Builders of welding, sealing and handling cells need a six-axis industrial robot arm that they can bolt into their own cells. It carries a torch, a nozzle or a light gripper. The user's own equipment, such as a wire feeder, rides further back on the arm. The cells are dusty, and they get spatter and hose water. Each arm comes with a removable pointer for teaching and checking points.

The cell's control cabinet is given. It feeds six servo motors at 400 V, releases brakes at 24 V, and supplies 24 V for position sensing. Its two floor cables end in heavy-duty size 16B hoods.

This is a mid-priced product: cost matters, but less than accuracy and uptime. The maker is a medium-sized machinery firm with its own machining, sheet-metal work, painting and assembly. It has suppliers for mouldings, forgings, castings, extrusions, heat treatment, electronics and standard drive parts.

| Target | Value |
|---|---|
| Payload at the tool face | 6 kg, centred up to 80 mm ahead of the face and 80 mm off its axis |
| Further load on the arm, behind the wrist | 10 kg |
| Reach to the wrist centre | 1,400 mm |
| Repeatability | 0.1 mm |
| Swing about the base | at least ±150° |
| Wrist tilt | at least ±115° |
| Tool turn | at least 5 turns each way |
| Speed, three main axes / three wrist axes | at least 125 / 330°/s |
| Mass | at most 185 kg |
| Protection | IP65 |
| Pointer's tip ahead of the tool face | at least 240 mm |
| Tool face | ISO 9409-1-40-4-M6 |
| Floor plate | four M16 on a 260 mm square |
| User's lines, base to arm | one 6 mm air hose, four signal wires |
| Volume | 500 a year |

---

**What loads the arm**

The worst static case is the arm stretched out level with both loads on it. With estimated link masses, the moment about the shoulder is (24 × 0.25 + 22 × 0.57 + 10 × 0.62 + 9 × 1.0 + 2.7 × 1.29 + 6 × 1.43) × 9.81, about 450 N m. At the wrist, the payload sits up to 192 mm from the tilt axis, which gives 11.3 N m. It sits 80 mm from the tool axis, which gives 4.7 N m.

The other case is a runaway into the end stops. About 55 kg m² turning at 140°/s holds 165 J.

**Links that add up to 1,400 mm**

The shoulder stands 150 mm out from axis 1 and the upper arm is 590 mm long. The wrist centre is 647 mm along and 130 mm above the elbow, so 660 mm from it. Together that is 1,400 mm, reached with the forearm turned up 79° from square to the upper arm; axis 3 allows 90°.

A parallel linkage would keep motor 3 down at the shoulder. That motor weighs 6.4 kg and costs axis 2 only 6.4 × 0.59 × 9.81 = 37 N m. The linkage adds bars and pivots and restricts the folding, so I choose a plain serial arm.

**Keeping the middle of axes 1 and 4 free**

Cables that go round a joint swinging ±170° need a large loop. I lead them through the axis instead, which rules out a motor on it. Motor 1 stands 115 mm to the side and drives a hollow cycloidal reducer through a 22 to 93 gear pair. Motor 4 sits beside its axis and drives a hollow strain wave reducer through a 2 to 1 toothed belt.

Axes 2 and 3 have no cable through them. There the motor lies on the axis and plugs straight into the reducer.

**Six drives**

| Axis | Ratio | Gravity, N m | Rated / peak, N m | Speed, °/s | Motor, rpm |
|---|---|---|---|---|---|
| 1 | 138 | none | 470 / 1,150 | 140 | 3,210 |
| 2 | 161 | 450 | 575 / 1,500 | 160 | 4,290 |
| 3 | 141 | about 120 | 167 / 412 | 170 | 4,000 |
| 4 | 60 | 12 | 27 / 50 | 450 | 4,500 |
| 5 | 80 | 12 | 17 / 43 | 375 | 5,000 |
| 6 | 50 | 5 | 10 / 23 | 550 | 4,580 |

Motors 1 to 3 are the same 1.5 kW type, good for 4.8 N m. On axis 2 that is 4.8 × 161 = 773 N m before losses, and I count on 575. Axis 3 is limited by its reducer. Each reducer contains the output bearing that carries its link. All six motors have spring brakes, so the arm holds its pose without power.

**A wrist driven from inside the forearm**

Motors 5 and 6 could sit at the elbow and drive through nested shafts. That needs concentric tubes and bevel gears over 600 mm. Two 0.7 kg motors lying across the forearm are simpler. Each drives a belt under a side cover.

The belt of axis 5 turns a flat strain wave reducer in one side of a fork. The belt of axis 6 turns a cross shaft inside the trunnion on the other side, then a mitre gear pair and the last reducer. No cable passes axis 6, so the tool can make 7.5 turns each way. Tilting the wrist also turns this train, and the controller must correct for it.

**Castings for 500 a year**

The links are hollow and full of bores. At this volume a sand pattern is affordable and a large die is not. Welded boxes would need much fitting and straightening.

Base and turret are ductile iron, because they stay near axis 1 and take the hardest stops. The castings beyond the shoulder are A356 aluminium, with 8 mm side walls on the upper arm. Castings need draft, core openings and stock on machined faces. Shafts and flanges are turned, plates and flat covers are laser-cut, and gaskets are die-cut.

Aluminium under steel screws needs care. Six M12 on a 96 mm circle hold the upper arm to reducer 2. At 1,500 N m each must grip 1,500 / (6 × 0.048) = 5.2 kN, so at a friction of 0.15 it needs 35 kN of preload. Under a bare 18 mm head that presses 285 MPa, beyond the casting's yield of about 165. A 24 mm washer brings it to 109 MPa. It reaches yield at 53 kN, so the tightening torque, with its scatter, has still to be set between the two.

**End stops**

Lugs with polyurethane buffers end axis 1 at half a degree past ±170°. Counting the spinning rotor, I estimate 50 kN in a full-speed crash and size the lugs for that. Axes 2, 3 and 5 also have buffers. Axis 4 turns 420° in all, so a simple lug cannot stop it, and only software does.

**Cables, air and sealing**

Two harnesses meet in three plug pairs behind the elbow, so the wrist's harness can be changed alone. Along axis 4 it twists 210° between two holds about 407 mm apart, up to 520° a metre; the cable bears about 560. A small board in the base makes 5 V for the encoders from the cabinet's 24 V. The air hose and signal wires run in the same bundle to the elbow.

Covers sit on 1.5 mm nitrile gaskets squeezed to 1.2 mm. Lip seals and O-rings close the gear rooms of axes 1 to 3.

**Building and servicing it**

The turret gets reducer 1 first and is lowered onto the base, whose screws go in from inside. Reducer 2, the upper arm and the pre-built elbow follow. The forearm is completed and run on the bench, then screwed to its flange from outside. Wrist belts and motor plugs are reached under the side covers. Reducer 4 needs the forearm off.

**Check against the brief**

- Payload and further load: met on rated torque, with the further load on four M6 threads on top of the elbow; the tightest static case is axis 2, at 450 of 575 N m.
- Reach: met, 1,400 mm.
- Repeatability: to be tested. The gear pair of axis 1 has 0.16 mm of play at 93 mm radius, so 0.16 / 93 / 32.54 × 1,400 = 0.07 mm at full reach when the approach side changes. The reducers' lost motion comes on top: one arc minute, usual for the class used on axis 1, is another 0.4 mm there. So 0.1 mm can be expected only where each point is approached from the same side.
- Swing, tilt, tool turn: met, with ±170°, ±130° and 7.5 turns each way.
- Speed: 140°/s and 375°/s at the slowest axes by ratio; to be tested, as motor 5 must run at 5,000 rpm, which its maker must confirm.
- Mass: met, 161.5 kg in the model against at most 185 kg.
- IP65: to be tested, above all at the split cable glands.
- Spatter: not shown; the polyurethane cable sleeves and nylon glands lie in the open and need a spatter test or a shield.
- Pointer: met, 28 + 50 + 174 + 21 = 273 mm.
- Tool face, floor plate, user's lines: met, with four M6 on a 40 mm circle, four 18 mm holes on a 260 mm square, and one 6 mm hose with four signal wires.
- Cost at 500 a year: not costed; castings and drives must be quoted first.

Open before release:

- In a full-speed crash the skin at the roots of the axis 1 lugs, and a corner of one elbow stop, may just pass yield. This is an estimate, still to be tested; whichever yields needs more section there.
- Axis 4 has no hard stop. It needs one that allows 420°, or a fault can overtwist the cables.
- The cable twist has little margin. The cable's maker must confirm 520° a metre, or the holds move apart.
- The lifting eye alone hangs the arm tilted, so a second sling goes round the upper arm; the load and angle on the eye are still to be worked out.

design.py (build123d, millimetres) builds the pieces and their assembly, and ends with product, the parts list, where each made piece names the folder of its shop programs. Its other words: bodies: what moves as one, the first standing still; joins: how the copies of a body hold; joints: a tree, each at 0 in the pose drawn; couples: gears, screws, belts and cables; order: each copy with the way it comes from, and how far; show: about six seconds of the product at work; stands: false if it is held, hung or bolted down; mounted: what a wall, door or bench holds; part_of: the larger machine; carries: the load of its use; yearly: how many are made in a year; spec: the ratings, loads, sizes and flows of such a product; drives: what moves each axis; tools: tool points with their payload; harnesses: wires and cables with their ends, holds and runs, cut to length. Part 1 of 4:

FILE: design.py
"""Six-axis industrial arm: 6 kg, 1400 mm. Axis 1 is z, the arm points to -x, and it stands in its calibration pose."""
import math
from collections import defaultdict, namedtuple
from functools import cache

from build123d import *


# A seat is a machined round pocket from `top` down to `floor`, heights along its plane's normal; `lead` is its chamfer.
Seat = namedtuple("Seat", "plane d floor top lead", defaults=[0])
# Holes start on their plane. Kinds: drill, tap, ream, and spot (a spot face, cleared `depth` above the plane).
Holes = namedtuple("Holes", "plane points d depth kind pitch", defaults=["drill", 0])
Motor = namedtuple("Motor", "side length flange pilot pcd screw shaft reach key plug")
Reducer = namedtuple("Reducer", "od flange body depth pcd count screw out_d out_z out_pcd out_count out_screw")
Gear = namedtuple("Gear", "module teeth start end")
Pulley = namedtuple("Pulley", "teeth bore hub hub_length length flange key recess", defaults=[0])

X, Y, Z = Vector(1, 0, 0), Vector(0, 1, 0), Vector(0, 0, 1)
DOWN = (Align.CENTER, Align.CENTER, Align.MAX)
PITCH = {3: 0.5, 4: 0.7, 5: 0.8, 6: 1, 8: 1.25, 10: 1.5, 12: 1.75, 16: 2}


def facing(origin, out):
    """The plane through origin that looks along out."""
    return Plane(origin, x_dir=X if abs(Vector(out).X) < 1e-9 else Y, z_dir=out)


def polar(radius, angle):
    return radius * math.cos(math.radians(angle)), radius * math.sin(math.radians(angle))


def ring(pcd, count, start=0):
    return [polar(pcd / 2, start + 360 * k / count) for k in range(count)]


def grid(width, height, u=0, v=0):
    return [(u + a * width / 2, v + b * height / 2) for a, b in ((-1, -1), (1, -1), (1, 1), (-1, 1))]


def oblong(u0, u1, v0, v1, radius=0):
    return [(u0, v0, radius), (u1, v0, radius), (u1, v1, radius), (u0, v1, radius)]


def centred(width, height, radius, u=0, v=0):
    return [(*p, radius) for p in grid(width, height, u, v)]


def inset(points, by):
    """The outline moved inward."""
    spots = [Vector(*p[:2]) for p in points]
    sense = math.copysign(1, sum(spots[k - 1].cross(p).Z for k, p in enumerate(spots)))
    moved = []
    for k, here in enumerate(spots):
        a, b = (here - spots[k - 1]).normalized(), (spots[(k + 1) % len(spots)] - here).normalized()
        spot = here + Z.cross(a + b) * (sense * by / (1 + a.dot(b)))
        radius = points[k][2] if len(points[k]) > 2 else 0
        moved.append((spot.X, spot.Y, radius and max(radius - by * math.copysign(1, sense * a.cross(b).Z), 1)))
    return moved


def spot(holes, d, height):
    return holes._replace(d=d, depth=height, kind="spot")


def notch(face, radius, angle, depth=4):
    """The floor and the depth of a zero notch that runs outward from radius."""
    return Plane(face.location * Rot(0, 0, angle) * Pos(radius + NOTCH[1] / 2, 0, -depth)), depth


def dowel_slot(face, unit):
    """The floor of the slot for a carrier's pin, midway between two of its screws; x points outward."""
    return Plane(face.location * Rot(0, 0, -180 / unit.out_count) * Pos(unit.out_pcd / 2, 0, -DOWEL_DEPTH))


# ---- Links and travel. Outlines are (u, v) or (u, v, corner), turned profiles (diameter, height, corner); a corner under 0 is a chamfer.
SHOULDER_X, SHOULDER_Z, UPPER_ARM, ELBOW_RISE, FOREARM, HAND = -150, 450, 590, 130, 647, 95
TRAVEL = {1: (-170, 170), 2: (-85, 155), 3: (-80, 90), 4: (-210, 210), 5: (-220, 40), 6: (-2700, 2700)}  # from the pose as drawn
OVERRUN = 0.5  # degrees from a software limit of axis 1 or 2 to its buffer
NOTCH = (6, 16)  # width and length; at its zero, a gauge key of 6 lies in the notches on both sides of a joint
SHOULDER = Pos(SHOULDER_X, 0, SHOULDER_Z)
ELBOW = SHOULDER * Pos(0, 0, UPPER_ARM)
WRIST = ELBOW * Pos(-FOREARM, 0, ELBOW_RISE)
DRAFT, STOCK, LEAD, FIT = 1.2, 2.5, 0.5, 0.03  # FIT comes off each pilot
GASKET_SHEET, GASKET = 1.5, 1.2  # NBR of 40 Shore A, free and as the cover's screws squeeze it
PRESS, SLIDE = 0.01, 0.015  # each ball bearing has clearance C3; one ring is pressed or clamped, the other slides
TOP, UNDER, FAR, NEAR, REAR = [facing((0, 0, 0), way) for way in (Z, -Z, Y, -Y, X)]

# ---- Bought drives
LARGE_MOTOR = Motor(100, 204, 12, 95, 115, 8, 19, 40, (6, 25, 3.5), 23)
MOTOR_4 = Motor(75, 145, 9, 60, 85, 5, 14, 30, (5, 20, 3), 17)
SMALL_KEY = (2, 10, 1.2)  # DIN 6885 for a shaft of 8: width, length, depth of the seat
WRIST_MOTOR = Motor(40, 100, 7, 30, 46, 4, 8, 22, SMALL_KEY, 0)
REDUCER_1 = Reducer(222, 24, 192, 17, 208, 8, 8, 176, 49, 140, 9, 10)  # hollow cycloidal
REDUCER_2 = Reducer(183, 24, 153, 24, 168, 16, 8, 130, 52, 96, 6, 12)  # cycloidal
REDUCER_3 = Reducer(145, 20, 124, 22, 135, 16, 6, 105, 44, 72, 6, 10)  # cycloidal
REDUCER_4 = Reducer(115, 9, 90, 27, 102, 12, 4, 76, 23, 57, 12, 4)  # hollow strain wave, size 25
REDUCER_5 = Reducer(80, 5.5, 56, 20, 72, 8, 3, 40, 22, 27, 8, 4)  # flat hollow strain wave, size 17
REDUCER_6 = Reducer(62, 26, 46, 2, 56, 8, 3, 42, 28, 34, 8, 3)  # flat strain wave, size 17
RATIO = {1: 32.54, 2: 161, 3: 141, 4: 30, 5: 80, 6: 50}
DOWEL, DOWEL_DEPTH, DOWEL_TIGHT, DOWEL_SLIP = 6, 6.5, 5.97, 6.02  # each m6 pin is pressed into one piece and slides into the other
SMALL_DOWEL, SMALL_DEPTH, SMALL_TIGHT, SMALL_SLIP = 3, 3.5, 2.98, 3.02  # they clock the outputs of reducers 4 to 6
DOWEL_SLOT = (DOWEL_SLIP, 9)  # width and length; the pin in each carrier of reducers 1 to 3 clocks its link in a radial slot, so the pilot alone centres it

# ---- Base
FOOT, FOOT_TOP, FOOT_RELIEF, RELIEF_WIDTH, BASE_TOP = 304, 23, 7, 188, 170
CONE, CONE_BLEND = [(0, -6), (305, -6), (200, 158, 20), (200, 180), (0, 180)], [(0, 10), (302, 10), (302, 19), (287, 22, 14), (274, 36), (0, 36)]
CONE_ROOM = [(0, -45), (200, -35), (220, -8), (220, 25), (258, 27, 5), (184, 144, 6), (86, 146), (86, 182), (78, 205), (0, 210)]
BOX_HALF, BOX_LOW, BOX_HIGH, BOX_WALL, BOX_FLANGE, BACK_SLOPE = 102, 12, 162, 9, 14, 16
BACK = facing((292, 0, 87), X.rotate(Axis.Y, -BACK_SLOPE))
BACK_OPENING, BACK_PLATE = (164, 112), (196, 150, 4)
STOP_1_RADIUS, STOP_1_Z, BASE_LUG_HALF = 197, 179, 11  # both lugs bear the 50 kN with which the buffer stops the loaded arm and its drive from full speed
BASE_LUG = [(-150, 148), (-218, 161, 7), (-218, 194, 6), (-168, 194, 8), (-150, 176)]
LUG_ROOT = [(-90, 100), (-150, 143, 30), (-174, 151, 5), (-174, 193, 5), (-164, 193, 10), (-128, 166, 20), (-90, 166)]
LUG_ROOT_PLAN = [(-190, -14), (-80, -36), (-80, 36), (-190, 14)]
ANCHORS = Holes(TOP.offset(18), grid(260, 260), 18, 18)
BASE_PINS = Holes(TOP.offset(FOOT_TOP), [(-108, 141), (141, -108), (108, 141)], 8, FOOT_TOP, "ream")  # locate the base on its plate
BASE_SEATS = [Seat(TOP, 206, BASE_TOP + 3, BASE_TOP + 9), Seat(TOP, REDUCER_1.out_d, BASE_TOP, BASE_TOP + 3, LEAD)]
BASE_BOLTS = Holes(UNDER.offset(-148), ring(REDUCER_1.out_pcd, REDUCER_1.out_count), 11, 22)
BASE_SLOT = dowel_slot(TOP.offset(BASE_TOP), REDUCER_1)
BASE_EARTH = Holes(facing((*polar(REDUCER_1.out_pcd / 2, 60), 140), -Z), [(0, 0)], 5, 10, "tap")  # on a bare boss over the floor cover
FLOOR_COVER_D, FLOOR_TAPS = 250, Holes(UNDER.offset(-FOOT_RELIEF), ring(236, 8, 22.5), 5, 9, "tap")
BACK_TAPS = Holes(BACK, grid(181, 80) + grid(110, 132), 5, 9, "tap")
BASE_BUFFER, BUFFER_PLATE = (42, 32, 16), 2  # length, width and height
BASE_BUFFERS = [Holes(facing((-STOP_1_RADIUS, side * BASE_LUG_HALF, STOP_1_Z), side * Y), ring(20, 2), 4, 9, "tap") for side in (-1, 1)]
NOTCH_1_RADIUS = 239
BASE_NOTCH = notch(TOP.offset(BOX_HIGH), NOTCH_1_RADIUS, 0, 3)  # under the turret's lug

# ---- Turret and the drive of axis 1
DRUM_D, DRUM_LOW, DECK, PAD_TOP, TURRET_WALL, LOBE_D = 356, 197, 301, 304, 8, 164
PINION_1, CENTRE_GEAR = Gear(2, 22, 35, 57), Gear(2, 93, 0, 18)
MOTOR_1_OFFSET, MOTOR_1_ANGLE = PINION_1.module * (PINION_1.teeth + CENTRE_GEAR.teeth) / 2, -50
MOTOR_1_AT = polar(MOTOR_1_OFFSET, MOTOR_1_ANGLE)
MOTOR_1 = facing((*MOTOR_1_AT, PAD_TOP), Z)
DECK_LINE = [(-220, 150), (220, 150), (220, 218), (62, DECK - 1.5, 60), (0, DECK), (-220, DECK - 5)]  # (y, z): the deck falls away under the arm
RIM_RELIEF, RIM_RELIEF_TURN = [(-230, 140), (204, 140), (165, 256, 40), (125, 323), (-230, 323)], 40  # (y, z), turned about axis 1: it clears the arm to 162 degrees
REDUCER_1_SEAT, GEAR_1_Z, BEARING_1_Z, SEAL_1_Z = BASE_TOP + REDUCER_1.out_z, 246, 269, 281
BEARING_1, LARGE_SEAL, INPUT_SEAL = (60, 78, 10), (50, 72, 8), (30, 47, 7)  # bore, outside, width
RISER_SEAT, RISER_Z, RISER_FLANGE = 62, SEAL_1_Z + LARGE_SEAL[2], 2  # the riser tube carries the cable boot high over the deck
TURRET_SEATS = [Seat(UNDER, 252, -200, -196), Seat(UNDER, REDUCER_1.od + 1, -REDUCER_1_SEAT, -200, 1), Seat(UNDER, REDUCER_1.body, -267, -REDUCER_1_SEAT, 1),
                Seat(UNDER, 108, -BEARING_1_Z, -264), Seat(UNDER, BEARING_1[1] + SLIDE, 1.5 - SEAL_1_Z, -BEARING_1_Z, LEAD),
                Seat(UNDER, LARGE_SEAL[1], -RISER_Z - RISER_FLANGE, 1.5 - SEAL_1_Z, LEAD), Seat(UNDER, RISER_SEAT, -PAD_TOP - 6, -RISER_Z - RISER_FLANGE, LEAD)]
TURRET_TAPS = Holes(UNDER.offset(-REDUCER_1_SEAT), ring(REDUCER_1.pcd, REDUCER_1.count, 27.5), REDUCER_1.screw, 13, "tap")
MOTOR_1_SEATS = [Seat(MOTOR_1, LARGE_MOTOR.pilot, -4, 0, LEAD), Seat(MOTOR_1, LARGE_SEAL[1], -14, -4, LEAD)]
MOTOR_1_TAPS = Holes(MOTOR_1, ring(LARGE_MOTOR.pcd, 4, 45), LARGE_MOTOR.screw, 14, "tap")
PADS = [(20, 128, -140, 20), (24, 166, -34, 56)]  # x0, x1, y0, y1 of the pads for motor 1 and for the hood
HOOD_TAPS = Holes(TOP.offset(PAD_TOP), [(40, 45), (92, 45)], 6, 16, "tap")
POST_TAPS = Holes(TOP.offset(PAD_TOP), [(64, -8), (108, -8)], 6, 16, "tap")
OIL_1 = Holes(TOP.offset(PAD_TOP), [(72, 44)], 10, 16, "tap", 1)
DRAIN_1 = Holes(facing((*polar(MOTOR_1_OFFSET + 19, MOTOR_1_ANGLE), PAD_TOP - 80), -Z), [(0, 0)], 10, 10, "tap", 1)  # under the pinion
AXIS_2_FAR, AXIS_2_NEAR = facing(SHOULDER.position, Y), facing(SHOULDER.position, -Y)
JOINT_FACE, REDUCER_2_Y, MOTOR_2_Y = 44, 20, 42
HOUSING_2 = [(0, -44.5), (172, -44.5, 3), (175, -58, 3), (201, -58, 8), (204, 0), (202, 46.5), (0, 46.5)]
ROOM_2 = [(0, -70), (29, -70), (31, -21.5), (84, -21.5, 3), (88, -17, 3), (142, -17, 5), (148, 22.5), (177, 22.5), (179, 47), (177, 75), (0, 75)]
CHEEK = [(297, -168, -30, 60, 26), (301, -166, -35, 52, 19), (306, -165, -37, 47, 14), (314, -167, -39, 44, 10),  # z, x0, x1, half width, corner
         (335, -177, -42, 43, 8), (362, -195, -46, 43, 8), (400, -222, -66, 42, 8)]
CHEEK_BACK = [(-90, 352, 6), (-42, 352, 10), (-9, 383, 6), (-9, 497, 6), (-90, 512, 6)]
CLAMP_HOLES = Holes(TOP.offset(DECK), [(150, -55), (0, -140), (40, 150)], 9, 65)  # outside the gear room; they hold the casting on the mill
CHEEK_POCKET = [(-154, 344, 6), (-148, 314, 6), (-52, 314, 6), (-58, 380, 6), (-105, 348, 80)]
LUG_LOW, LUG_BLADE, TURRET_LUG_HALF, LUG_RIB = 165, (177, 232), 24, 9  # a wedge that meets the buffers squarely, in a frame with two ribs behind it
LUG_HIGH, LUG_BLEND = 198, 7  # the frame passes close over the buffers, and the wedge's flanks are blended into it
TURRET_LUG = [(172, LUG_HIGH), (228, LUG_HIGH, 10), (228, LUG_LOW - 3), (245, LUG_LOW - 3), (245, 228, 14), (172, 280)]
TURRET_NOTCHES = [notch(UNDER.offset(-LUG_LOW), NOTCH_1_RADIUS, 0, 6), notch(AXIS_2_FAR.offset(JOINT_FACE), 98, 230)]  # the second lies in the mark boss
TURRET_CLIP, CLIP_RIB = Holes(facing((40, 190.5, 276), Y), [(0, 0)], 6, 12, "tap"), oblong(26, 54, 236, 291, 11)
SHOULDER_SEATS = [Seat(AXIS_2_FAR, 206, JOINT_FACE, 47), Seat(AXIS_2_FAR, REDUCER_2.od + 1, REDUCER_2_Y, JOINT_FACE, LEAD),
                  Seat(AXIS_2_FAR, REDUCER_2.body, -6, REDUCER_2_Y, 1), Seat(AXIS_2_FAR, 60, -23, -21), Seat(AXIS_2_FAR, INPUT_SEAL[1], -31, -23, LEAD),
                  Seat(AXIS_2_FAR, 36, -46, -31)]  # the last is the datum of the motor's seat
SHOULDER_TAPS = Holes(AXIS_2_FAR.offset(REDUCER_2_Y), ring(REDUCER_2.pcd, REDUCER_2.count), REDUCER_2.screw, 13, "tap")
MOTOR_2_SEATS = [Seat(AXIS_2_NEAR, 164, MOTOR_2_Y, 45), Seat(AXIS_2_NEAR, LARGE_MOTOR.pilot, MOTOR_2_Y - 4, MOTOR_2_Y, LEAD)]
MOTOR_2_TAPS = MOTOR_1_TAPS._replace(plane=AXIS_2_NEAR.offset(MOTOR_2_Y))
OIL_2 = Holes(MOTOR_2_TAPS.plane, ring(126, 2, 90), 10, 28, "tap", 1)
EYE_TAP = Holes(facing((-116, -42, 558), Z), [(0, 0)], 10, 20, "tap")
EYE_BOSS, MARK_BOSS = [(-136, 545), (-98, 528), (-101, 561.5, 3), (-131, 561.5, 3)], [(-222, 516), (-206, 530), (-211, 538, 2), (-228, 524, 2)]
STOP_2_RADIUS, STOP_2_Y, ARM_LUG_HALF = 124, 62, 14
SHOULDER_BUFFER, ELBOW_BUFFER = (36, 22, 8, 12), (36, 30, 16, 24)  # diameter, height, thread and length of the stud

# ---- Upper arm, from axis 2
ARM_PARTING, ARM_WALL, ARM_FACE, ARM_LEAN = 115, 8, JOINT_FACE + 2, 4
ARM_SIDE = [(-112, -96, 94), (112, -96, 94), (73, 150, 300), (63, 450, 200), (94, 672, 80), (-94, 672, 80), (-63, 450, 200), (-73, 150, 300)]  # (x, z)
ARM_FRONT = [(82, -110), (146, -110), (146, 5, 40), (176, 40, 30), (226, 46, 25), (251, 92, 40), (222, 520, 18), (150, 537, 40), (126, 590, 60), (122, 690),
             (70, 690), (70, 545, 40), (103, 470, 80), (103, 182, 30), (82, 135, 30)]  # (y, z)
ARM_ROOM = [(121, 88, 6), (238, 88, 8), (241, 112, 20), (214, 508, 10), (121, 518, 6)]
RIB, RIB_FLOOR, RIB_FIELDS = 7, 113, [(186, 305, 64, 60), (305, 462, 60, 55)]  # z0, z1 and the half widths there
ARM_POCKETS = [oblong(-60, 60, 146, 180, 5), oblong(-63, -19, 106, 139, 5), oblong(19, 63, 106, 139, 5), oblong(-36, 36, 468, 498, 5)]
ARM_HUBS = [(0, REDUCER_2, REDUCER_2_Y, 202, 136, 20), (UPPER_ARM, REDUCER_3, 22, 160, 108, 20)]  # z, reducer, its seat, skirt, recess, web
ARM_OUTSIDE = facing((0, 239, 310), Y.rotate(Axis.X, ARM_LEAN))
ARM_WINDOW, ARM_COVER = (66, 290), (100, 324)
ARM_COVER_TAPS = Holes(ARM_OUTSIDE, grid(84, 280) + grid(84, 94), 5, 16, "tap")
ARM_GLANDS = [Holes(facing((0, 200, 76), -Z), [(0, 0)], 36, 14, "tap", 1.5), Holes(facing((22, 186, 522), Z), [(0, 0)], 36, 16, "tap", 1.5)]  # the plugs pass them
GLAND_FLATS = [(NEAR.offset(-174), oblong(-34, 34, 40, ARM_GLANDS[0].plane.origin.Z, 10)), (NEAR.offset(-160), oblong(-90, 90, ARM_GLANDS[1].plane.origin.Z, 560, 10))]
ARM_NOTCHES = [notch(NEAR.offset(-ARM_FACE), 98, 130), notch(facing((0, ARM_FACE, UPPER_ARM), -Y), 75.5, 180)]
ARM_PAD = 40  # a flat for the vise on each side of each hub
ARM_GATE = -103  # the pad where the runner is milled off
STOP_3_RADIUS, STOP_3_ANGLE = 101, 33
ARM_BUFFER = Holes(facing((0, 50, UPPER_ARM), -Y), [polar(STOP_3_RADIUS, 270 - STOP_3_ANGLE)], ELBOW_BUFFER[2], 26, "tap")
STOP_3_BOSS = [(56, -52), (142, 0, 22), (56, 52)]  # (out from axis 3, across): a buttress on the hub, for the 26 kN that stop the loaded forearm from full speed
HUB_BOSSES = [(STOP_3_BOSS, 90 + STOP_3_ANGLE, ARM_BUFFER.plane.origin.Y - STOCK), (STOP_3_BOSS, 90 - STOP_3_ANGLE, 60),
              (oblong(70, 88, -11, 11, 4), 225, 60)]  # outline, turn and face: the buffer's buttress, its bare twin, and a rib on the hub's front
ARM_EARTH = Holes(facing((0, ARM_ROOM[0][0], sum(RIB_FIELDS[0][:2]) / 2), Y), [(0, 0)], 5, 8, "tap")  # inside, where two ribs cross

# ---- Elbow housing and the drive of axis 4, from axis 3
REDUCER_3_Y, MOTOR_3_Y, NECK_D, NECK_X, ELBOW_BACK, ELBOW_HALF = ARM_HUBS[1][2], 40, 120, 50, 128, 56
AXIS_4_FRONT, GEAR_CASE = facing((-NECK_X, 0, ELBOW_RISE), -X), facing((ELBOW_BACK, 0, ELBOW_RISE), X)
HOUSING_3 = [(0, -24), (157, -24, 8), (158, 0), (156, 46.5), (0, 46.5)]
ROOM_3 = [(0, -68), (29, -68), (31, -19.5), (84, -19.5, 3), (88, -13, 3), (117, -13, 4), (119, 24.5), (139, 24.5), (141, 47), (139, 75), (0, 75)]
ELBOW_BOX = [(-8, 70, 10), (132, 70, 7), (132, 202, 7), (44, 202, 8), (40, 216, 7), (-8, 216, 7)]
ELBOW_WEB = [(-70, 20), (70, 20), (56, 60, 20), (70, 110), (-44, 110), (-46, 62, 10)]
# The stops of axis 3: the front horn rises beside the forearm's collar into the neck, and the rear one has a gusset at its back
ELBOW_HORNS = [[(-56, 42), (-96, 67, 3), (-90, 80, 4), (-34, 94), (-34, 42)], [(60, -23), (116, -44, 3), (124, -24, 8), (66, 34)]]
HORN_WEB, HORN_WEB_Y = [(62, -4), (123, -31, 6), (113, -60, 6), (20, -72)], 17  # the buffer passes beside it
ELBOW_SEATS = [Seat(FAR, 170, JOINT_FACE, 58), Seat(FAR, REDUCER_3.od + 1, REDUCER_3_Y, JOINT_FACE, LEAD), Seat(FAR, REDUCER_3.body, -1, REDUCER_3_Y, 1),
               Seat(FAR, 60, -21, -19), Seat(FAR, INPUT_SEAL[1], -29, -21, LEAD), Seat(FAR, 36, -44, -29)]  # the last is the datum of the motor's seat
ELBOW_TAPS = Holes(FAR.offset(REDUCER_3_Y), ring(REDUCER_3.pcd, REDUCER_3.count), REDUCER_3.screw, 12, "tap")
MOTOR_3_SEATS = [Seat(NEAR, 146, MOTOR_3_Y, 57), Seat(NEAR, LARGE_MOTOR.pilot, MOTOR_3_Y - 4, MOTOR_3_Y, LEAD)]
MOTOR_3_TAPS = MOTOR_1_TAPS._replace(plane=NEAR.offset(MOTOR_3_Y))
OIL_3 = [Holes(facing(way * 79 - Y * 7, way), [(0, 0)], 10, 22, "tap", 1) for way in (X, -Z)]  # fill and drain
LOAD_TAPS = Holes(TOP.offset(213), grid(22, 70, 16), 6, 10, "tap")  # for the further 10 kg that the arm may carry
NECK_SEATS = [Seat(AXIS_4_FRONT, NECK_D + 6, 0, 47), Seat(AXIS_4_FRONT, REDUCER_4.body, -29, 0, LEAD)]
NECK_TAPS = Holes(AXIS_4_FRONT, ring(REDUCER_4.pcd, REDUCER_4.count), REDUCER_4.screw, 9, "tap")
NECK_BOSSES = [Holes(facing((-34, -y, ELBOW_RISE + z), -Y), [(0, 0)], 6, 8, "tap") for y, z in ((63, 0), (57, 33))]  # fixing points for the user's hoses
ELBOW_NOTCHES = [notch(FAR.offset(JOINT_FACE), 75.5, 180), notch(AXIS_4_FRONT, REDUCER_4.od / 2, 165)]
CASE_TAPS = Holes(GEAR_CASE, grid(80, 80), 6, 10, "tap")
CASE_DOWELS = Holes(GEAR_CASE, ring(96, 2, 90), DOWEL_TIGHT, DOWEL_DEPTH, "ream")
ELBOW_CLIP = Holes(facing((66, 100, 122), Y), [(0, 0)], 6, 12, "tap")
TAIL_CLIPS = [Holes(facing((102, -27, 72.5), -Z), [(0, 0)], 6, 16, "tap"), Holes(facing((92, 25, 199.5), Z), [(0, 0)], 6, 10, "tap")]
MOTOR_4_OFFSET, BELT_4_WIDTH, BELT_4_Z = 100, 15, 27.25  # a belt of 339
ROLLER, ROLLER_AT, ROLLER_THROW = (16, 24, 17), (-50, 25), 3  # bore, outside, width; turning its eccentric hub tightens the belt
CASE_LINE = [(77, -77, 56), (77, 75, 56), (-88, 92, 45), (-128, 42, 6), (-142, 42, 9), (-142, -42, 9), (-84, -42, 30), (-26, -77, 70)]
CASE_DEPTH, CASE_FLOOR, CASE_COVER, BEARING_4 = 58, 12, 6, (30, 47, 9)
MOTOR_4_AXIS = facing((-MOTOR_4_OFFSET, 0, 0), Z)
CASE_POCKETS = [Seat(facing((u, v, 0), Z), d, CASE_FLOOR, CASE_DEPTH) for u, v, d in ((0, 0, 142), (-MOTOR_4_OFFSET, 0, 72), (-68, 0, 70), (-70, 48, 66))]
# Reducer 4 alone holds the hollow shaft endwise: the rear bearing's outer ring floats in a bore without a shoulder
CASE_SEATS = [Seat(TOP, BEARING_4[1] + SLIDE, -1, CASE_FLOOR, LEAD), Seat(MOTOR_4_AXIS, MOTOR_4.pilot, -1, CASE_FLOOR)]
CASE_COVER_TAPS = Holes(TOP.offset(CASE_DEPTH), [(55, 55), (55, -55), (-66, -43), (-133, -33), (-133, 33), (-32, 76)], 4, 10, "tap")
MOTOR_4_TAPS = Holes(facing((-MOTOR_4_OFFSET, 0, 0), -Z), ring(MOTOR_4.pcd, 4, 45), MOTOR_4.screw, CASE_FLOOR + 6, "tap")
MOTOR_4_SEAT = Seat(MOTOR_4_TAPS.plane, MOTOR_4.pilot, -3, 0, LEAD)
ROLLER_TAP, ROLLER_HUB = Holes(TOP.offset(CASE_FLOOR), [(ROLLER_AT[0] + ROLLER_THROW, ROLLER_AT[1])], 5, CASE_FLOOR + 2, "tap"), 30

# ---- Forearm, from the wrist centre
FOREARM_HALF, FOREARM_TOP, RIM, BAY_FLOOR, FORK_HALF, THROAT = 52, 50, 9, 44, 36, 112
FOREARM_LINE = [(-FOREARM_TOP, -FOREARM_TOP, FOREARM_TOP), (540, -FOREARM_TOP, 40), (540, FOREARM_TOP, 40), (-FOREARM_TOP, FOREARM_TOP, FOREARM_TOP)]
FOREARM_END = FOREARM - NECK_X - REDUCER_4.out_z
COLLAR_D, COLLAR_X, COLLAR_PILOT, COLLAR_EAR = 122, 569, 80, 7  # the forearm parts from its flange at COLLAR_X
COLLAR = [(0, 500), (84, 500), (98, 540, 20), (COLLAR_D, 556, 6), (COLLAR_D, COLLAR_X + 2), (0, COLLAR_X + 5)]
COVER_OUTSIDE, COVER_INSIDE = [(-STOCK, -0.1), (4, 0.1), (23, 28)], [(-18, RIM + 1), (-STOCK, RIM - 0.3), (7, 12), (19, 30)]  # (height, inset)
RIM_SCREWS = [(RIM / 2 - FOREARM_TOP, 0)] + [(86 + 138 * k, side * (FOREARM_TOP - RIM / 2)) for k in range(4) for side in (1, -1)]
SIDE_TAPS = [Holes(side.offset(FOREARM_HALF), RIM_SCREWS, 4, 8, "tap") for side in (FAR, NEAR)]
COVER_SCREWS = Holes(TOP.offset(4), SIDE_TAPS[0].points, 4.5, 4)
BELT_PITCH, BELT_WIDTH, PULLEY_Y, BELT_Y = 3, 9, 54.5, 63.85
BELT_SPAN = {5: 165, 6: 309}  # belts of 420 and 708
MOTOR_WINDOW, PLUG_WINDOW = (-28, 36, 48), (26, 124, 72)  # from and to behind the motor's axis, height; a hand reaches the motor's plugs through the second
CLIP_WINDOW, PLATE_SCREWS, MOTOR_PLATE = (400, 506, 72), (24, 62), (48, 76, 3)
TAKE_IN, TAKE_UP = 6, 2  # a wrist motor slides forward to take its belt over the flanges, and back to tighten it
PLATE_TAPS = {k: Holes(side.offset(BAY_FLOOR), grid(*PLATE_SCREWS, BELT_SPAN[k]), 4, 10, "tap") for k, side in ((5, FAR), (6, NEAR))}
BEARING_5, CROSS_BEARING, NOSE_BEARING, TIP_BEARING = (50, 65, 7), (8, 22, 7), (10, 26, 8), (8, 16, 5)
FORK_SEATS = [Seat(FAR, REDUCER_5.body, FORK_HALF - 1, BAY_FLOOR, LEAD), Seat(NEAR, BEARING_5[1] + SLIDE, FORK_HALF - 1, BAY_FLOOR, LEAD)]
FORK_TAPS = Holes(FAR.offset(BAY_FLOOR), ring(REDUCER_5.pcd, REDUCER_5.count), 3, 10, "tap")
WRIST_BUFFER, STOP_PIN_LENGTH = (12, 25, 70), 90  # bore, outside, length; the nose meets it 2 degrees past each limit of axis 5
STOP_PIN = Holes(FAR.offset(BAY_FLOOR), [(60, 0)], WRIST_BUFFER[0] - FIT, 2 * BAY_FLOOR + 1, "ream")
BUSH_D, COLLAR_WALL = 46, 11
COLLAR_SEATS = [Seat(REAR, COLLAR_D + 4, COLLAR_X, COLLAR_X + 5), Seat(REAR, COLLAR_PILOT, FOREARM_END - COLLAR_WALL - 1, COLLAR_X, LEAD)]
COLLAR_BOLTS = Holes(REAR.offset(COLLAR_X), ring(112, 4, -10) + ring(112, 4, 10), 5.5, COLLAR_EAR)
COLLAR_POCKETS = [Seat(facing((0, *point), X), 63, COLLAR_X - COLLAR_EAR - 22, COLLAR_X - COLLAR_EAR) for point in ring(157, 4)]  # each for the heads of two screws
COLLAR_DOWEL = Holes(COLLAR_BOLTS.plane, [polar(51, 45)], DOWEL_SLIP, DOWEL_DEPTH, "ream")
FOREARM_NOTCH = notch(NEAR.offset(FOREARM_HALF), FOREARM_TOP - 2, 270, FOREARM_HALF - FORK_HALF + 1)
FOREARM_CLIP, CLIP_STANDOFF = Holes(NEAR.offset(BAY_FLOOR), [(455, -14)], 6, 12, "tap"), 25
CLIP_SEAT = Holes(facing((FOREARM_CLIP.points[0][0], 2 - FORK_HALF, FOREARM_CLIP.points[0][1]), Y), [(0, 0)], 6, 0)
FOREARM_EARTH = Holes(FAR.offset(BAY_FLOOR), [(370, 0)], 5, 10, "tap")

# ---- Wrist, from its centre
WRIST_D, WRIST_HALF, NOSE_D, NOSE, CHAMBER_D = 68, 34, 64, 54, 36
WRIST_OUTPUT = BAY_FLOOR - REDUCER_5.out_z
WRIST_FAR_SEATS = [Seat(FAR, 74, WRIST_HALF, 37), Seat(FAR, REDUCER_5.body + 1, WRIST_OUTPUT + 1.5, WRIST_HALF, LEAD), Seat(FAR, REDUCER_5.out_d, WRIST_OUTPUT, WRIST_OUTPUT + 1.5, 0.3)]
WRIST_NEAR_SEATS = [Seat(NEAR, 74, WRIST_HALF, 37), Seat(NEAR, CHAMBER_D, -16, WRIST_HALF, LEAD)]
TIP_SEAT = Seat(NEAR, TIP_BEARING[1] + SLIDE, -27, WRIST_NEAR_SEATS[1].floor, 0.3)  # bored with the trunnion's seat; it is also the datum of the reducer's seat
MITRE_TEETH, MITRE_FRONT, MITRE_BACK, MITRE_KEY = 20, 7.5, 22, 15  # module 1; its faces and its key from the wrist centre
SHIM = (8.1, 12, 0.5)  # chosen to set the mesh
WAVE_WASHER, WAVE_GAP = (21.4, 25.6, 0.3, 1.6), 1.4  # bore, outside, sheet, height; free it is 2.5, and in its gap it preloads the nose's bearings with 40 N
NOSE_SEATS = [Seat(UNDER, 70, NOSE, 59), Seat(UNDER, REDUCER_6.body, NOSE - 2.3, NOSE, LEAD), Seat(UNDER, NOSE_BEARING[1] + SLIDE, MITRE_BACK, NOSE - 2.3, 0.3),
              Seat(UNDER, 22.5, 13, MITRE_BACK)]
NOSE_BEARINGS = MITRE_BACK, NOSE - REDUCER_6.depth - WAVE_GAP - NOSE_BEARING[2]  # where each begins
WRIST_BOLTS = Holes(FAR.offset(WRIST_OUTPUT), ring(REDUCER_5.out_pcd, REDUCER_5.out_count), 4.5, 6)
WRIST_DOWEL = Holes(WRIST_BOLTS.plane, [polar(17, 22.5)], SMALL_TIGHT, SMALL_DEPTH, "ream")
TRUNNION_TAPS = Holes(NEAR.offset(WRIST_HALF), ring(43, 4, 45), 3, 10, "tap")
NOSE_TURN = 180 / REDUCER_6.count
NOSE_TAPS, NOSE_NOTCH = Holes(UNDER.offset(NOSE), ring(REDUCER_6.pcd, REDUCER_6.count, NOSE_TURN), 3, 10, "tap"), notch(UNDER.offset(NOSE), 29, 90, 6)  # it serves axes 5 and 6

# ---- Turned pieces: the outside and the bore, each from its lower end up
PINION_1_BLANK = [(50, 0, -1), (50, 19, -0.4), (36, 19, 1), (36, 35, 1), (48, 35), (48, 57, -0.5)], [(19, 0, -0.5), (19, 57, -0.5)]
JOURNAL_1, JOURNAL_4, JOURNAL_5 = BEARING_1[0] + PRESS, BEARING_4[0] - SLIDE, BEARING_5[0] + PRESS  # the lock nut clamps the ring on journal 4
JOURNAL_6, SEAT_6, NOSE_JOURNAL = CROSS_BEARING[0] + PRESS / 2, CROSS_BEARING[1] + SLIDE, NOSE_BEARING[0] + PRESS
CENTRE_GEAR_BLANK = ([(190, 0, -0.5), (190, 18, -0.5), (66, 18, 1), (66, 23), (JOURNAL_1, 23), (JOURNAL_1, 33, -0.5)],
                     [(104, 0, -0.5), (104, 2), (54, 2), (54, 33, -0.5)])
CENTRE_GEAR_BOLTS = Holes(TOP.offset(12), ring(88, 6), 5.5, 10)
GROOVE, GROOVE_DEPTH, GUARD_PILOT, GUARD_RING_Z, SEAL_TRACK = 3, 1.5, 57, 10, (105, 128)  # the grooves squeeze a cord of 2 by a quarter
GUARD_GROOVE = GUARD_PILOT - 2 * GROOVE_DEPTH, GUARD_RING_Z - GROOVE / 2, GUARD_RING_Z + GROOVE / 2
GUARD_1 = ([(80, 0, -0.5), (80, 5), (GUARD_PILOT - FIT, 5), (GUARD_PILOT - FIT, 15, -0.5), (52, 15), (52, SEAL_TRACK[0]), (LARGE_SEAL[0], SEAL_TRACK[0]),
            (LARGE_SEAL[0], SEAL_TRACK[1], -1.5)], [(44, 0, 2), (44, SEAL_TRACK[1], 1)])
GUARD_1_BOLTS = Holes(UNDER, ring(69, 4, 45), 4.5, 5)
RISER_BORE, RISER_LENGTH, BOOT_DEPTH, BOOT_RIB = 44, 118, 14, 2
RISER = ([(70, 0, -0.5), (70, RISER_FLANGE), (RISER_SEAT + 0.05, RISER_FLANGE), (RISER_SEAT + 0.05, 13, -1), (50, 13, 1), (50, RISER_LENGTH, -0.5)],
         [(54, 0, -0.5), (54, 7), (RISER_BORE, 7, 2), (RISER_BORE, RISER_LENGTH, -1)])
SHAFT_4_X, SHAFT_4_KEY, SHAFT_4_KEY_Z = -19, (4, 16, 2.5), 169
SHAFT_4 = ([(55, 0, -0.5), (55, 9, -0.5), (33, 9), (33, 150), (JOURNAL_4, 150), (JOURNAL_4, 178),
            (27.6, 178), (27.6, 181.5), (30, 181.5), (30, 191, -1.2)], [(50, 0, -0.5), (50, 2), (22, 2, -0.5), (22, 191, -0.5)])
SHAFT_4_BOLTS = Holes(TOP.offset(9), ring(42, 6), 3.4, 7)
GUARD_4 = [(20, 0, -0.5), (20, 268, -0.5)], [(17, 0, -0.5), (17, 268, -0.5)]
TUBE_BUSH = [(BUSH_D - FIT, 0, -0.5), (BUSH_D - FIT, 9), (BUSH_D + 2.5, 9), (BUSH_D + 2.5, 11), (27, 11), (27, 30, -0.5)], [(17, 0, 1), (17, 2), (19.91, 2), (19.91, 30, -0.5)]
SPIGOT = COLLAR_X + COLLAR_WALL - FOREARM_END
FOREARM_FLANGE = ([(COLLAR_PILOT - FIT, 0, -0.5), (COLLAR_PILOT - FIT, SPIGOT), (COLLAR_D, SPIGOT, -0.5), (COLLAR_D, COLLAR_WALL + 8, -0.5)],
                  [(BUSH_D, 0, -0.5), (BUSH_D, COLLAR_WALL - 2, -0.5), (BUSH_D + 3.5, COLLAR_WALL - 2), (BUSH_D + 3.5, COLLAR_WALL), (REDUCER_4.out_d, COLLAR_WALL),
                   (REDUCER_4.out_d, COLLAR_WALL + 2, -0.5), (REDUCER_4.body + 3, COLLAR_WALL + 2), (REDUCER_4.body + 3, COLLAR_WALL + 8, -0.5)])
OUTPUT_BOLTS = Holes(TOP.offset(COLLAR_WALL), ring(REDUCER_4.out_pcd, REDUCER_4.out_count), 4.5, COLLAR_WALL)
OUTPUT_DOWEL = Holes(OUTPUT_BOLTS.plane, [polar(REDUCER_4.out_pcd / 2, 15)], SMALL_TIGHT, SMALL_DEPTH, "ream")
COLLAR_TAPS = Holes(UNDER.offset(-SPIGOT), COLLAR_BOLTS.points, 5, 15, "tap")
COLLAR_PIN = Holes(COLLAR_TAPS.plane, [(u, -v) for u, v in COLLAR_DOWEL.points], DOWEL_TIGHT, DOWEL_DEPTH, "ream")
COLLAR_NOTCH = notch(TOP.offset(COLLAR_WALL + 8), REDUCER_4.od / 2, 195)
TRUNNION_LENGTH, OUTER_BEARING_Y = PULLEY_Y - MITRE_BACK, PULLEY_Y - CROSS_BEARING[2]  # each driven pulley bears on the inner ring of a 608
TRUNNION = ([(CHAMBER_D - FIT, 0, -0.5), (CHAMBER_D - FIT, 12), (54, 12), (54, 15), (JOURNAL_5, 15), (JOURNAL_5, 22, -0.5), (32, 22), (32, TRUNNION_LENGTH, -0.5)],
            [(SEAT_6, 0, -0.3), (SEAT_6, 7.05), (19, 7.05), (19, 25.5), (SEAT_6, 25.5), (SEAT_6, TRUNNION_LENGTH, -0.3)])
TRUNNION_BOLTS = Holes(TOP.offset(22), TRUNNION_TAPS.points, 3.4, 10)
SHAFT_START, TIP_Y, SHAFT_END = 8, 16.5, BAY_FLOOR + WRIST_MOTOR.reach  # from the wrist centre, as the wrist's shafts are drawn
SHAFT_D, INPUT_D, INPUT_KEY = 7.99, 9.99, (3, 10, 1.8)  # in the wave generators of axes 6 and 5
PULLEY_KEY_Y, NOSE_KEY_Z, INPUT_KEY_Y = 60, 58, 40
CROSS_SHAFT = [(JOURNAL_6, SHAFT_START, -0.5), (JOURNAL_6, MITRE_BACK + CROSS_BEARING[2]), (12, MITRE_BACK + CROSS_BEARING[2]), (12, OUTER_BEARING_Y),
               (JOURNAL_6, OUTER_BEARING_Y), (JOURNAL_6, SHAFT_END, -0.5)], []
NOSE_SHAFT = [(JOURNAL_6, SHAFT_START, -0.5), (JOURNAL_6, MITRE_BACK + 0.5), (NOSE_JOURNAL, MITRE_BACK + 0.5, -0.3), (NOSE_JOURNAL, MITRE_BACK + NOSE_BEARING[2]),
              (14, MITRE_BACK + NOSE_BEARING[2]), (14, NOSE_BEARINGS[1]), (NOSE_JOURNAL, NOSE_BEARINGS[1]), (NOSE_JOURNAL, 51, -0.3), (SHAFT_D, 51), (SHAFT_D, 65, -0.5)], []
INPUT_SHAFT = [(JOURNAL_6, TIP_Y, -0.5), (JOURNAL_6, TIP_Y + TIP_BEARING[2]), (INPUT_D, TIP_Y + TIP_BEARING[2]), (INPUT_D, OUTER_BEARING_Y),
               (JOURNAL_6, OUTER_BEARING_Y), (JOURNAL_6, SHAFT_END, -0.5)], []
GEAR_TAP, PULLEY_TAP = [Holes(plane, [(0, 0)], 3, 8, "tap") for plane in (UNDER.offset(-SHAFT_START), TOP.offset(SHAFT_END))]  # for the end screws
CAP_PILOT, CAP_LIP, CAP_FLANGE = 30, 19, 2.5  # the cap shuts its bearing in against the back of reducer 5
BEARING_CAP = ([(CAP_PILOT - FIT, -1.8, -0.3), (CAP_PILOT - FIT, 0), (REDUCER_5.od, 0), (REDUCER_5.od, CAP_FLANGE, -0.3), (40, CAP_FLANGE), (40, 7, -0.5)],
               [(SEAT_6, -1.8, -0.3), (SEAT_6, 5.05), (CAP_LIP, 5.05), (CAP_LIP, 7, -0.3)])
CAP_BOLTS = Holes(TOP.offset(CAP_FLANGE), FORK_TAPS.points, 3.4, CAP_FLANGE)
FLANGE_T = HAND - NOSE - REDUCER_6.out_z
FLANGE_D, FLANGE_NECK_D, FLANGE_NECK = 50, 48, 2  # the neck turns inside the screw heads of reducer 6
TOOL_FLANGE = ([(FLANGE_NECK_D, -1.5, -0.3), (FLANGE_NECK_D, FLANGE_NECK), (FLANGE_D, FLANGE_NECK, -0.3), (FLANGE_D, FLANGE_T, -0.5)],
               [(REDUCER_6.out_d, -1.5, -0.3), (REDUCER_6.out_d, 0), (16, 0), (16, 7), (25, 7), (25, FLANGE_T, -0.5)])  # ISO 9409-1-40-4-M6
TOOL_TAPS = Holes(TOP.offset(FLANGE_T), ring(40, 4, 45), 6, 8, "tap")
TOOL_DOWEL = Holes(TOP.offset(FLANGE_T), [(20, 0)], DOWEL, DOWEL_DEPTH, "ream")
FLANGE_SINK = 3.4  # counterbores for M3 socket screws: their heads lie under the tool face
FLANGE_BOLTS = Holes(TOP.offset(FLANGE_T - FLANGE_SINK), ring(REDUCER_6.out_pcd, REDUCER_6.out_count, 22.5), 3.4, FLANGE_T - FLANGE_SINK)
FLANGE_DOWEL = Holes(TOOL_TAPS.plane, [(-REDUCER_6.out_pcd / 2, 0)], SMALL_TIGHT, FLANGE_T + 0.5, "ream")
FLANGE_NOTCH = notch(TOOL_TAPS.plane, 22.5, 90)
HOLDER_T, CONE_LENGTH, ROD_LENGTH = 28, 50, 174
HOLDER = [(25 - FIT, -5, -0.5), (25 - FIT, 0), (80, 0, -1), (80, HOLDER_T, -1)], [(12, -5), (12, HOLDER_T)]
HOLDER_BOLTS, HOLDER_DOWEL = Holes(TOP.offset(18), TOOL_TAPS.points, 6.6, 18), TOOL_DOWEL._replace(plane=TOP.offset(HOLDER_T), d=DOWEL_TIGHT, depth=HOLDER_T + 1)
STYLUS_CONE = [(12, -18, -1.2), (12, -4), (9.4, -4), (9.4, 0), (60, 0), (60, 1), (28, 36, 4), (28, CONE_LENGTH, -1)], []
STYLUS_ROD = [(12, -18, -1.2), (12, -4), (9.4, -4), (9.4, 0), (24, 0), (21, ROD_LENGTH)], []
STYLUS_TIP = [(8, -14, -1), (8, -3), (6.2, -3), (6.2, 0), (21, 0), (21, 2), (1, 21)], []
CONE_TAP, ROD_TAP = Holes(TOP.offset(CONE_LENGTH), [(0, 0)], 12, 20, "tap"), Holes(TOP.offset(ROD_LENGTH), [(0, 0)], 8, 16, "tap")

# ---- Cable ways
HOOD_LINE = [(-34, 0), (164, 0), (164, 106, 70), (98, 168, 140), (0, 190), (0, 80), (-34, 48)]  # (x, height above the pad)
HOOD_ROOM = [(-60, -30), (159, -30), (159, 103, 65), (95, 163, 135), (-60, 197)]
HOOD_HALF, HOOD_WALL, HOOD_FOOT = 33, 5, 10
HOOD_ARCHES = [(114, 154, 50, 1), (124, 154, 50, -1), (-20, 18, 40, -1)]  # x0, x1, height, side
SOCKET_Y, SOCKET_CUTOUT, SOCKET_SCREWS = (-60, -8), (35, 82), (32, 103)  # heavy-duty size 16B
SHEET, SHEET_BEND, FLAT_COVER = 3, 3, 2
SHELF_AT, SHELF_WIDTH, SHELF_LENGTH, SHELF_LEG = (47, 10), 64, 170, 36
BOARD, BOARD_SCREWS, BOARD_X, STANDOFF = (76, 62, 1.6), (68, 54), -62, 10
SHELF_CLIP, SHELF_STANDOFFS = Holes(TOP, [(-160, 9)], 6.6, SHEET), Holes(TOP, grid(*BOARD_SCREWS, BOARD_X), 3, SHEET, "tap")
SHELF_BOLTS = Holes(REAR, [(-16, -24), (16, -24)], 4.5, SHEET)
SHELF_TAPS = Holes(TOP.offset(BACK_PLATE[2]), [(SHELF_AT[0] + u, SHELF_AT[1] + v) for u, v in SHELF_BOLTS.points], 4, BACK_PLATE[2], "tap")
POST_Y, POST_FOOT, POST_WIDTH = 12, -18, (54, 118)
POST_HEAD = [(118, 54), (134, 66, 5), (134, 94, 5), (94, 94, 5), (54, 54)]
POST_BOLTS = Holes(TOP.offset(SHEET), POST_TAPS.points, 6.6, SHEET)
POST_CLIPS = Holes(NEAR.offset(-POST_Y), [(112, 78)], 6.6, SHEET)
CLIP_REACH, CLIP_LEG, CLIP_WALL = 9, 4, 2  # from the bundle to the clip's screw, and the clip's thicknesses
TRUNK_D, ARM_BUNDLE_D, WRIST_BUNDLE_D, TAIL_D = 17, 15, 9, 7
HOOD_BOLTS = Holes(TOP.offset(HOOD_FOOT), HOOD_TAPS.points, 6.6, HOOD_FOOT)

# ---- Spot faces and counterbores under screw heads, buffers and clips
ANCHOR_SPOTS, BASE_SPOTS, HOOD_SPOTS, COVER_SPOTS = spot(ANCHORS, 32, 8), spot(BASE_BOLTS, 18, 6), spot(HOOD_BOLTS, 18, 4), spot(COVER_SCREWS, 8.5, 10)
TURRET_SPOT, ARM_SPOT, ELBOW_SPOT, FOREARM_SPOT = spot(TURRET_CLIP, 36, 4), spot(ARM_BUFFER, 42, 4), spot(ELBOW_CLIP, 32, 4), spot(CLIP_SEAT, 26, 4)
TAIL_SPOTS = [spot(taps, 42, 4) for taps in TAIL_CLIPS]
NECK_SPOTS = [spot(taps, 22, 4) for taps in NECK_BOSSES]
EARTH_SPOT = spot(BASE_EARTH, 22, 4)
GEAR_SPOTS, FLANGE_SPOTS, HOLDER_SPOTS = spot(CENTRE_GEAR_BOLTS, 10, 7), spot(FLANGE_BOLTS, 6, 4), spot(HOLDER_BOLTS, 11, 11)

# ---- Laser-cut pieces: outline (or diameter), thickness, round holes as (points, diameter), windows
Plate = namedtuple("Plate", "line thickness holes windows", defaults=[()])
BACK_LINE, ARM_COVER_LINE, COVER_HOLES = centred(*BACK_PLATE[:2], 6), centred(*ARM_COVER, 20), [(CASE_COVER_TAPS.points, 4.5)]

SOCKET_TAPS = Holes(TOP.offset(BACK_PLATE[2]), [p for y in SOCKET_Y for p in grid(*SOCKET_SCREWS, y)], 4, BACK_PLATE[2], "tap")
EARTH_BOLT, BOND_BOLT = [Holes(TOP, [(-128, y)], 5.5, SHEET) for y in (-20, 20)]  # on the shelf; the second takes the wire to the base
GLAND_TAP = Holes(TOP.offset(CASE_COVER), [(0, 0)], 20, CASE_COVER, "tap", 1.5)
USER_FITTINGS = {"Air union": 14, "User socket": 16}  # the user's air and signal lines, from the base to the elbow; their panel threads
USER_INLETS, USER_OUTLETS = [[([point], d + 0.3) for point, d in zip(points, USER_FITTINGS.values())] for points in (((34, -41), (64, -41)), ((70, 72), (89, 45)))]
CONNECTOR_PLATE = Plate(BACK_LINE, BACK_PLATE[2], [(BACK_TAPS.points, 5.5), *USER_INLETS], [centred(*SOCKET_CUTOUT, 2, y) for y in SOCKET_Y])
CONNECTOR_GASKET = Plate(BACK_LINE, GASKET_SHEET, [(BACK_TAPS.points, 5.5)], [centred(BACK_OPENING[0], BACK_OPENING[1] + 6, 6)])
FLOOR_COVER = Plate(FLOOR_COVER_D, FLAT_COVER, [(FLOOR_TAPS.points, 5.5)])
FLOOR_GASKET = Plate(FLOOR_COVER_D, GASKET_SHEET, [*FLOOR_COVER.holes, ([(0, 0)], 222)])
ARM_PLATE = Plate(ARM_COVER_LINE, SHEET, [(ARM_COVER_TAPS.points, 5.5)])
ARM_GASKET = Plate(ARM_COVER_LINE, GASKET_SHEET, ARM_PLATE.holes, [centred(*ARM_WINDOW, 14)])
GEAR_COVER = Plate(CASE_LINE, CASE_COVER, [])
GEAR_COVER_BOLTS = Holes(GLAND_TAP.plane, CASE_COVER_TAPS.points, 4.5, CASE_COVER)
COUPLER_HOLES = Holes(TOP.offset(SHEET), [(96, -15), (122, 0), (96, 15)], 17.3, SHEET)  # the wrist's harness plugs in here
USER_PLATE = Plate([(47, -63, 6), (66, -63, 6), (139, -14, 14), (139, 18, 14), (84, 85, 12), (47, 85, 12)], SHEET,
                   [(CASE_COVER_TAPS.points[:2], 4.5), *USER_OUTLETS, (COUPLER_HOLES.points, COUPLER_HOLES.d)])
SIDE_GASKET = Plate(FOREARM_LINE, GASKET_SHEET, [(COVER_SCREWS.points, 4.5)], [inset(FOREARM_LINE, RIM)])
GEAR_GASKET = Plate(CASE_LINE, GASKET_SHEET, COVER_HOLES, [[(71, -71, 70), (71, 71, 70), (-10, 71, 30), (-40, 62, 5), (-55, 81, 20), (-103, 81, 33), (-103, 36, 2),
                                                            (-136, 36, 30), (-136, -35, 34), (-70, -35, 10), (-25, -71, 70)]])
SLOT_SHIFT = (TAKE_IN - TAKE_UP) / 2
TENSION_PLATE = Plate(centred(*MOTOR_PLATE[:2], 4, SLOT_SHIFT), MOTOR_PLATE[2], [(ring(WRIST_MOTOR.pcd, 4, 45), 4.5), ([(0, 0)], WRIST_MOTOR.pilot + 0.3)],
                      [centred(4.5 + TAKE_IN + TAKE_UP, 4.5, 2.25, *p) for p in grid(*PLATE_SCREWS, SLOT_SHIFT)])
RETAINER = Plate(54, FLAT_COVER, [(TRUNNION_BOLTS.points, 3.4), ([(0, 0)], 33)])  # it clamps the inner ring on the trunnion


# ---- Shape helpers
def corners(points):
    """An outline as (point, radius of the arc that leads there); the radius is positive counter-clockwise, and 0 for a line."""
    path = []
    for k, (u, v, *corner) in enumerate(points):
        here, size = Vector(u, v), corner[0] if corner else 0
        if size:
            a, b = [(Vector(*points[(k + step) % len(points)][:2]) - here).normalized() for step in (-1, 1)]
            back = size / math.tan(math.radians(a.get_angle(b) / 2)) if size > 0 else -size
            path += [(here + a * back, 0), (here + b * back, math.copysign(max(size, 0), b.cross(a).Z))]
        else:
            path.append((here, 0))
    return [step for k, step in enumerate(path) if (step[0] - path[k - 1][0]).length > 1e-6]


def outline(points, plane=Plane.XY):
    path, edges = corners(points), []
    for k, (end, radius) in enumerate(path):
        start = path[k - 1][0]
        if radius:
            bulge = radius - math.copysign(math.sqrt(radius ** 2 - (end - start).length ** 2 / 4), radius)
            edges.append(Edge.make_three_point_arc(start, (start + end) / 2 + (end - start).normalized().cross(Z) * bulge, end))
        else:
            edges.append(Edge.make_line(start, end))
    return plane * Face(Wire(edges))


def stepped(points, steps, plane=Plane.XY):
    """A loft through one outline at several (height, inset)."""
    return Solid.make_loft([outline(inset(points, by), plane.offset(height)).outer_wire() for height, by in steps], ruled=True)


def drafted(points, y0, y1, edge=0, parting=0, draft=DRAFT):
    """An (x, z) outline drawn from y0 to y1, widest at the parting, its end faces rounded by edge."""
    levels = sorted({y0, y1, min(max(parting, y0), y1)})
    solid = stepped(points, [(-y, abs(y - parting) * math.tan(math.radians(draft))) for y in levels], Plane.XZ)
    ends = [e for face in solid.faces().filter_by(Plane.XZ) if abs(face.center().Y - parting) > 1e-3 for e in face.edges()]
    return solid.fillet(edge, ends) if edge else solid


def across(points, half=250):
    """A (y, z) outline drawn along x."""
    return Solid.extrude(outline(points, Plane.YZ.offset(-half)), X * 2 * half)


def turned(profile, plane=Plane.XY):
    return plane * Solid.revolve(outline([(d / 2, *rest) for d, *rest in profile], Plane.XZ), 360, Axis.Z)


def section(outside, bore):
    """The closed profile of a turned piece."""
    return outside + (bore[::-1] or [(0, outside[-1][1]), (0, outside[0][1])])


def sleeve(bore, outside, z0, z1, corner=0, plane=Plane.XY):
    return turned([(bore, z0), (outside, z0, corner), (outside, z1, corner), (bore, z1)], plane)


def creases(solid):
    """The edges where two faces meet at more than 30 degrees."""
    normals = defaultdict(list)
    for face in solid.faces():
        for edge in face.edges():
            normals[edge].append(face.normal_at(edge @ 0.5))
    return [edge for edge, pair in normals.items() if len(pair) == 2 and pair[0].get_angle(pair[1]) > 30]


def blended(first, second, radius):
    """Two bodies joined, with a fillet where they meet."""
    both = (first + second).solid()
    return both.fillet(radius, [e for e in creases(both) if all(body.shell().distance_to(e @ 0.5) < 1e-3 for body in (first, second))]).solid()


def pilot(holes):
    """Diameter and depth of the drill that goes before a tap or reamer."""
    if holes.kind == "tap":
        pitch = holes.pitch or PITCH[holes.d]
        return round(holes.d - pitch + 0.01, 1), holes.depth + 3 * pitch
    return (round(holes.d - 0.2, 1), holes.depth + 1) if holes.kind == "ream" else (holes.d, holes.depth + 0.5)


def cut_holes(*patterns):
    tools = []
    for holes in patterns:
        d, depth = pilot(holes)
        if holes.kind == "spot":
            tool = sleeve(0, holes.d, 0, holes.depth)
        else:
            step = [(d, -holes.depth), (holes.d, -holes.depth)] if d < holes.d else []
            tool = turned([(0, -depth - d / 2 * math.tan(math.radians(20))), (d, -depth), *step, (holes.d, 0.5), (0, 0.5)])
        tools += [holes.plane.location * Pos(*point) * tool for point in holes.points]
    add(tools, mode=Mode.SUBTRACT)


def cut_seats(*seats):
    for s in seats:
        mouth = [(s.d, s.top - s.lead), (s.d + 2 * s.lead, s.top)] if s.lead else [(s.d, s.top)]
        add(turned([(0, s.floor), (s.d, s.floor), *mouth, (0, s.top)], s.plane), mode=Mode.SUBTRACT)


def cut_notches(*notches):
    for floor, depth in notches:
        extrude(outline(centred(NOTCH[1], NOTCH[0], NOTCH[0] / 2), floor), amount=depth + 0.5, mode=Mode.SUBTRACT)


def cut_dowel_slot(floor):
    width, length = DOWEL_SLOT
    extrude(outline(centred(length, width, width / 2), floor), amount=DOWEL_DEPTH + 0.5, mode=Mode.SUBTRACT)


def cut_plain(points, d, z0, z1, plane=Plane.XY):
    add([plane.location * Pos(*point) * sleeve(0, d, z0, z1) for point in points], mode=Mode.SUBTRACT)


# ---- Castings: each is its raw body, less its cores, less what the mill takes
def on_back(up, out):
    """(x, z) of a point up the base's sloping back, and out from it."""
    point = BACK.from_local_coords((0, up, out))
    return point.X, point.Z


def box_line(front, wall, out, radius):
    low, high = [on_back((z - BACK.origin.Z - out * BACK.z_dir.Z) / BACK.y_dir.Z, out) for z in (BOX_LOW + wall, BOX_HIGH - wall)]
    return [(front, low[1], radius), (*low, radius), (*high, radius), (front, high[1], 40)]


@cache
def base_casting():
    foot = drafted(oblong(-FOOT / 2 - 2, FOOT / 2 + 2, -6, FOOT_TOP, 7), -FOOT / 2, FOOT / 2, 3)
    cone = (turned(CONE) & drafted(oblong(-FOOT, FOOT, 0, BASE_TOP + 8), -FOOT / 2, FOOT / 2)).solid()
    root = (drafted(LUG_ROOT, -40, 40) & Solid.extrude(outline(LUG_ROOT_PLAN), Z * DECK)).solid()
    with BuildPart() as casting:
        add([blended(cone, root.fillet(3, creases(root)), 5), drafted(BASE_LUG, -BASE_LUG_HALF, BASE_LUG_HALF, 1)])
        add([foot, turned(CONE_BLEND), drafted(box_line(5, 0, 4, 9), -BOX_HALF, BOX_HALF, 6)])
    return casting.part


@cache
def base_cores():
    width, height = BACK_OPENING
    mouth = [(*on_back(up, out), 6) for out, up in grid(64, height, 8)]
    room = drafted(box_line(30, BOX_WALL, -BOX_FLANGE, 9), BOX_WALL - BOX_HALF, BOX_HALF - BOX_WALL, 5)
    boss = turned([(0, -10), (22, -10), (18, STOCK), (0, STOCK)], BASE_EARTH.plane)
    return [turned(CONE_ROOM) + (room - sleeve(0, 176, 143, BASE_TOP, 4)) + drafted(mouth, -width / 2, width / 2) - boss]


def make_base():
    with BuildPart() as base:
        add(base_casting())
        add(base_cores(), mode=Mode.SUBTRACT)
        split(bisect_by=Plane.XY)
        split(bisect_by=BACK, keep=Keep.BOTTOM)
        with BuildSketch():  # it stands on four corner pads
            Rectangle(2 * FOOT, RELIEF_WIDTH)
            Rectangle(RELIEF_WIDTH, 2 * FOOT)
        extrude(amount=FOOT_RELIEF, mode=Mode.SUBTRACT)
        cut_seats(*BASE_SEATS)
        cut_holes(ANCHOR_SPOTS, BASE_SPOTS, EARTH_SPOT)
        cut_holes(ANCHORS, BASE_PINS, BASE_BOLTS, BASE_EARTH, FLOOR_TAPS, BACK_TAPS, *BASE_BUFFERS)
        cut_dowel_slot(BASE_SLOT)
        cut_notches(BASE_NOTCH)
    return base.part


def shoulder_stop(side):
    """The tapped seat of the buffer that ends axis 2's travel forward (1) or backward (-1)."""
    swing = SHOULDER * Rot(0, -TRAVEL[2][side > 0] - side * OVERRUN, 0)
    seat = Plane(swing * facing((-side * (ARM_LUG_HALF + SHOULDER_BUFFER[1]), STOP_2_Y, STOP_2_RADIUS), side * X).location)
    return Holes(seat, [(0, 0)], 8, 14, "tap")


def drum_plan(wall, z):
    spread = math.degrees(math.acos((DRUM_D - LOBE_D) / 2 / MOTOR_1_OFFSET))
    on_drum, on_lobe = [[Vector(*middle) + Vector(*polar(d / 2 - wall, MOTOR_1_ANGLE + side * spread)) for side in (1, -1)] for middle, d in (((0, 0), DRUM_D), (MOTOR_1_AT, LOBE_D))]
    with BuildSketch(Plane.XY.offset(z)) as plan:
        Circle(DRUM_D / 2 - wall)
        with Locations(MOTOR_1_AT):
            Circle(LOBE_D / 2 - wall)
        Polygon(*on_drum, *on_lobe[::-1], align=None)
    return plan.sketch


def rim_relief(wall):
    return Rot(0, 0, RIM_RELIEF_TURN) * across(inset(RIM_RELIEF, wall))


def turret_lug():
    gap = math.radians(180 - TRAVEL[1][1] - OVERRUN)
    side = [(x, x * math.tan(gap) - (BASE_LUG_HALF + BASE_BUFFER[2]) / math.cos(gap)) for x in LUG_BLADE]
    wedge = Solid.extrude(outline(side + [(x, -y) for x, y in side[::-1]]), Z * DECK)
    with BuildPart() as lug:
        add(drafted(oblong(LUG_BLADE[0] - 1, LUG_BLADE[1] + 1, LUG_LOW - STOCK, LUG_HIGH + 4), -TURRET_LUG_HALF, TURRET_LUG_HALF) & wedge)
        add(drafted(TURRET_LUG, -TURRET_LUG_HALF, TURRET_LUG_HALF))
        fillet([e for e in creases(lug.part) if abs(e.center().Y) < side[1][1] and LUG_LOW < e.center().Z < LUG_HIGH + 1 and e.center().X > LUG_BLADE[0] + 1], LUG_BLEND)
    return lug.part
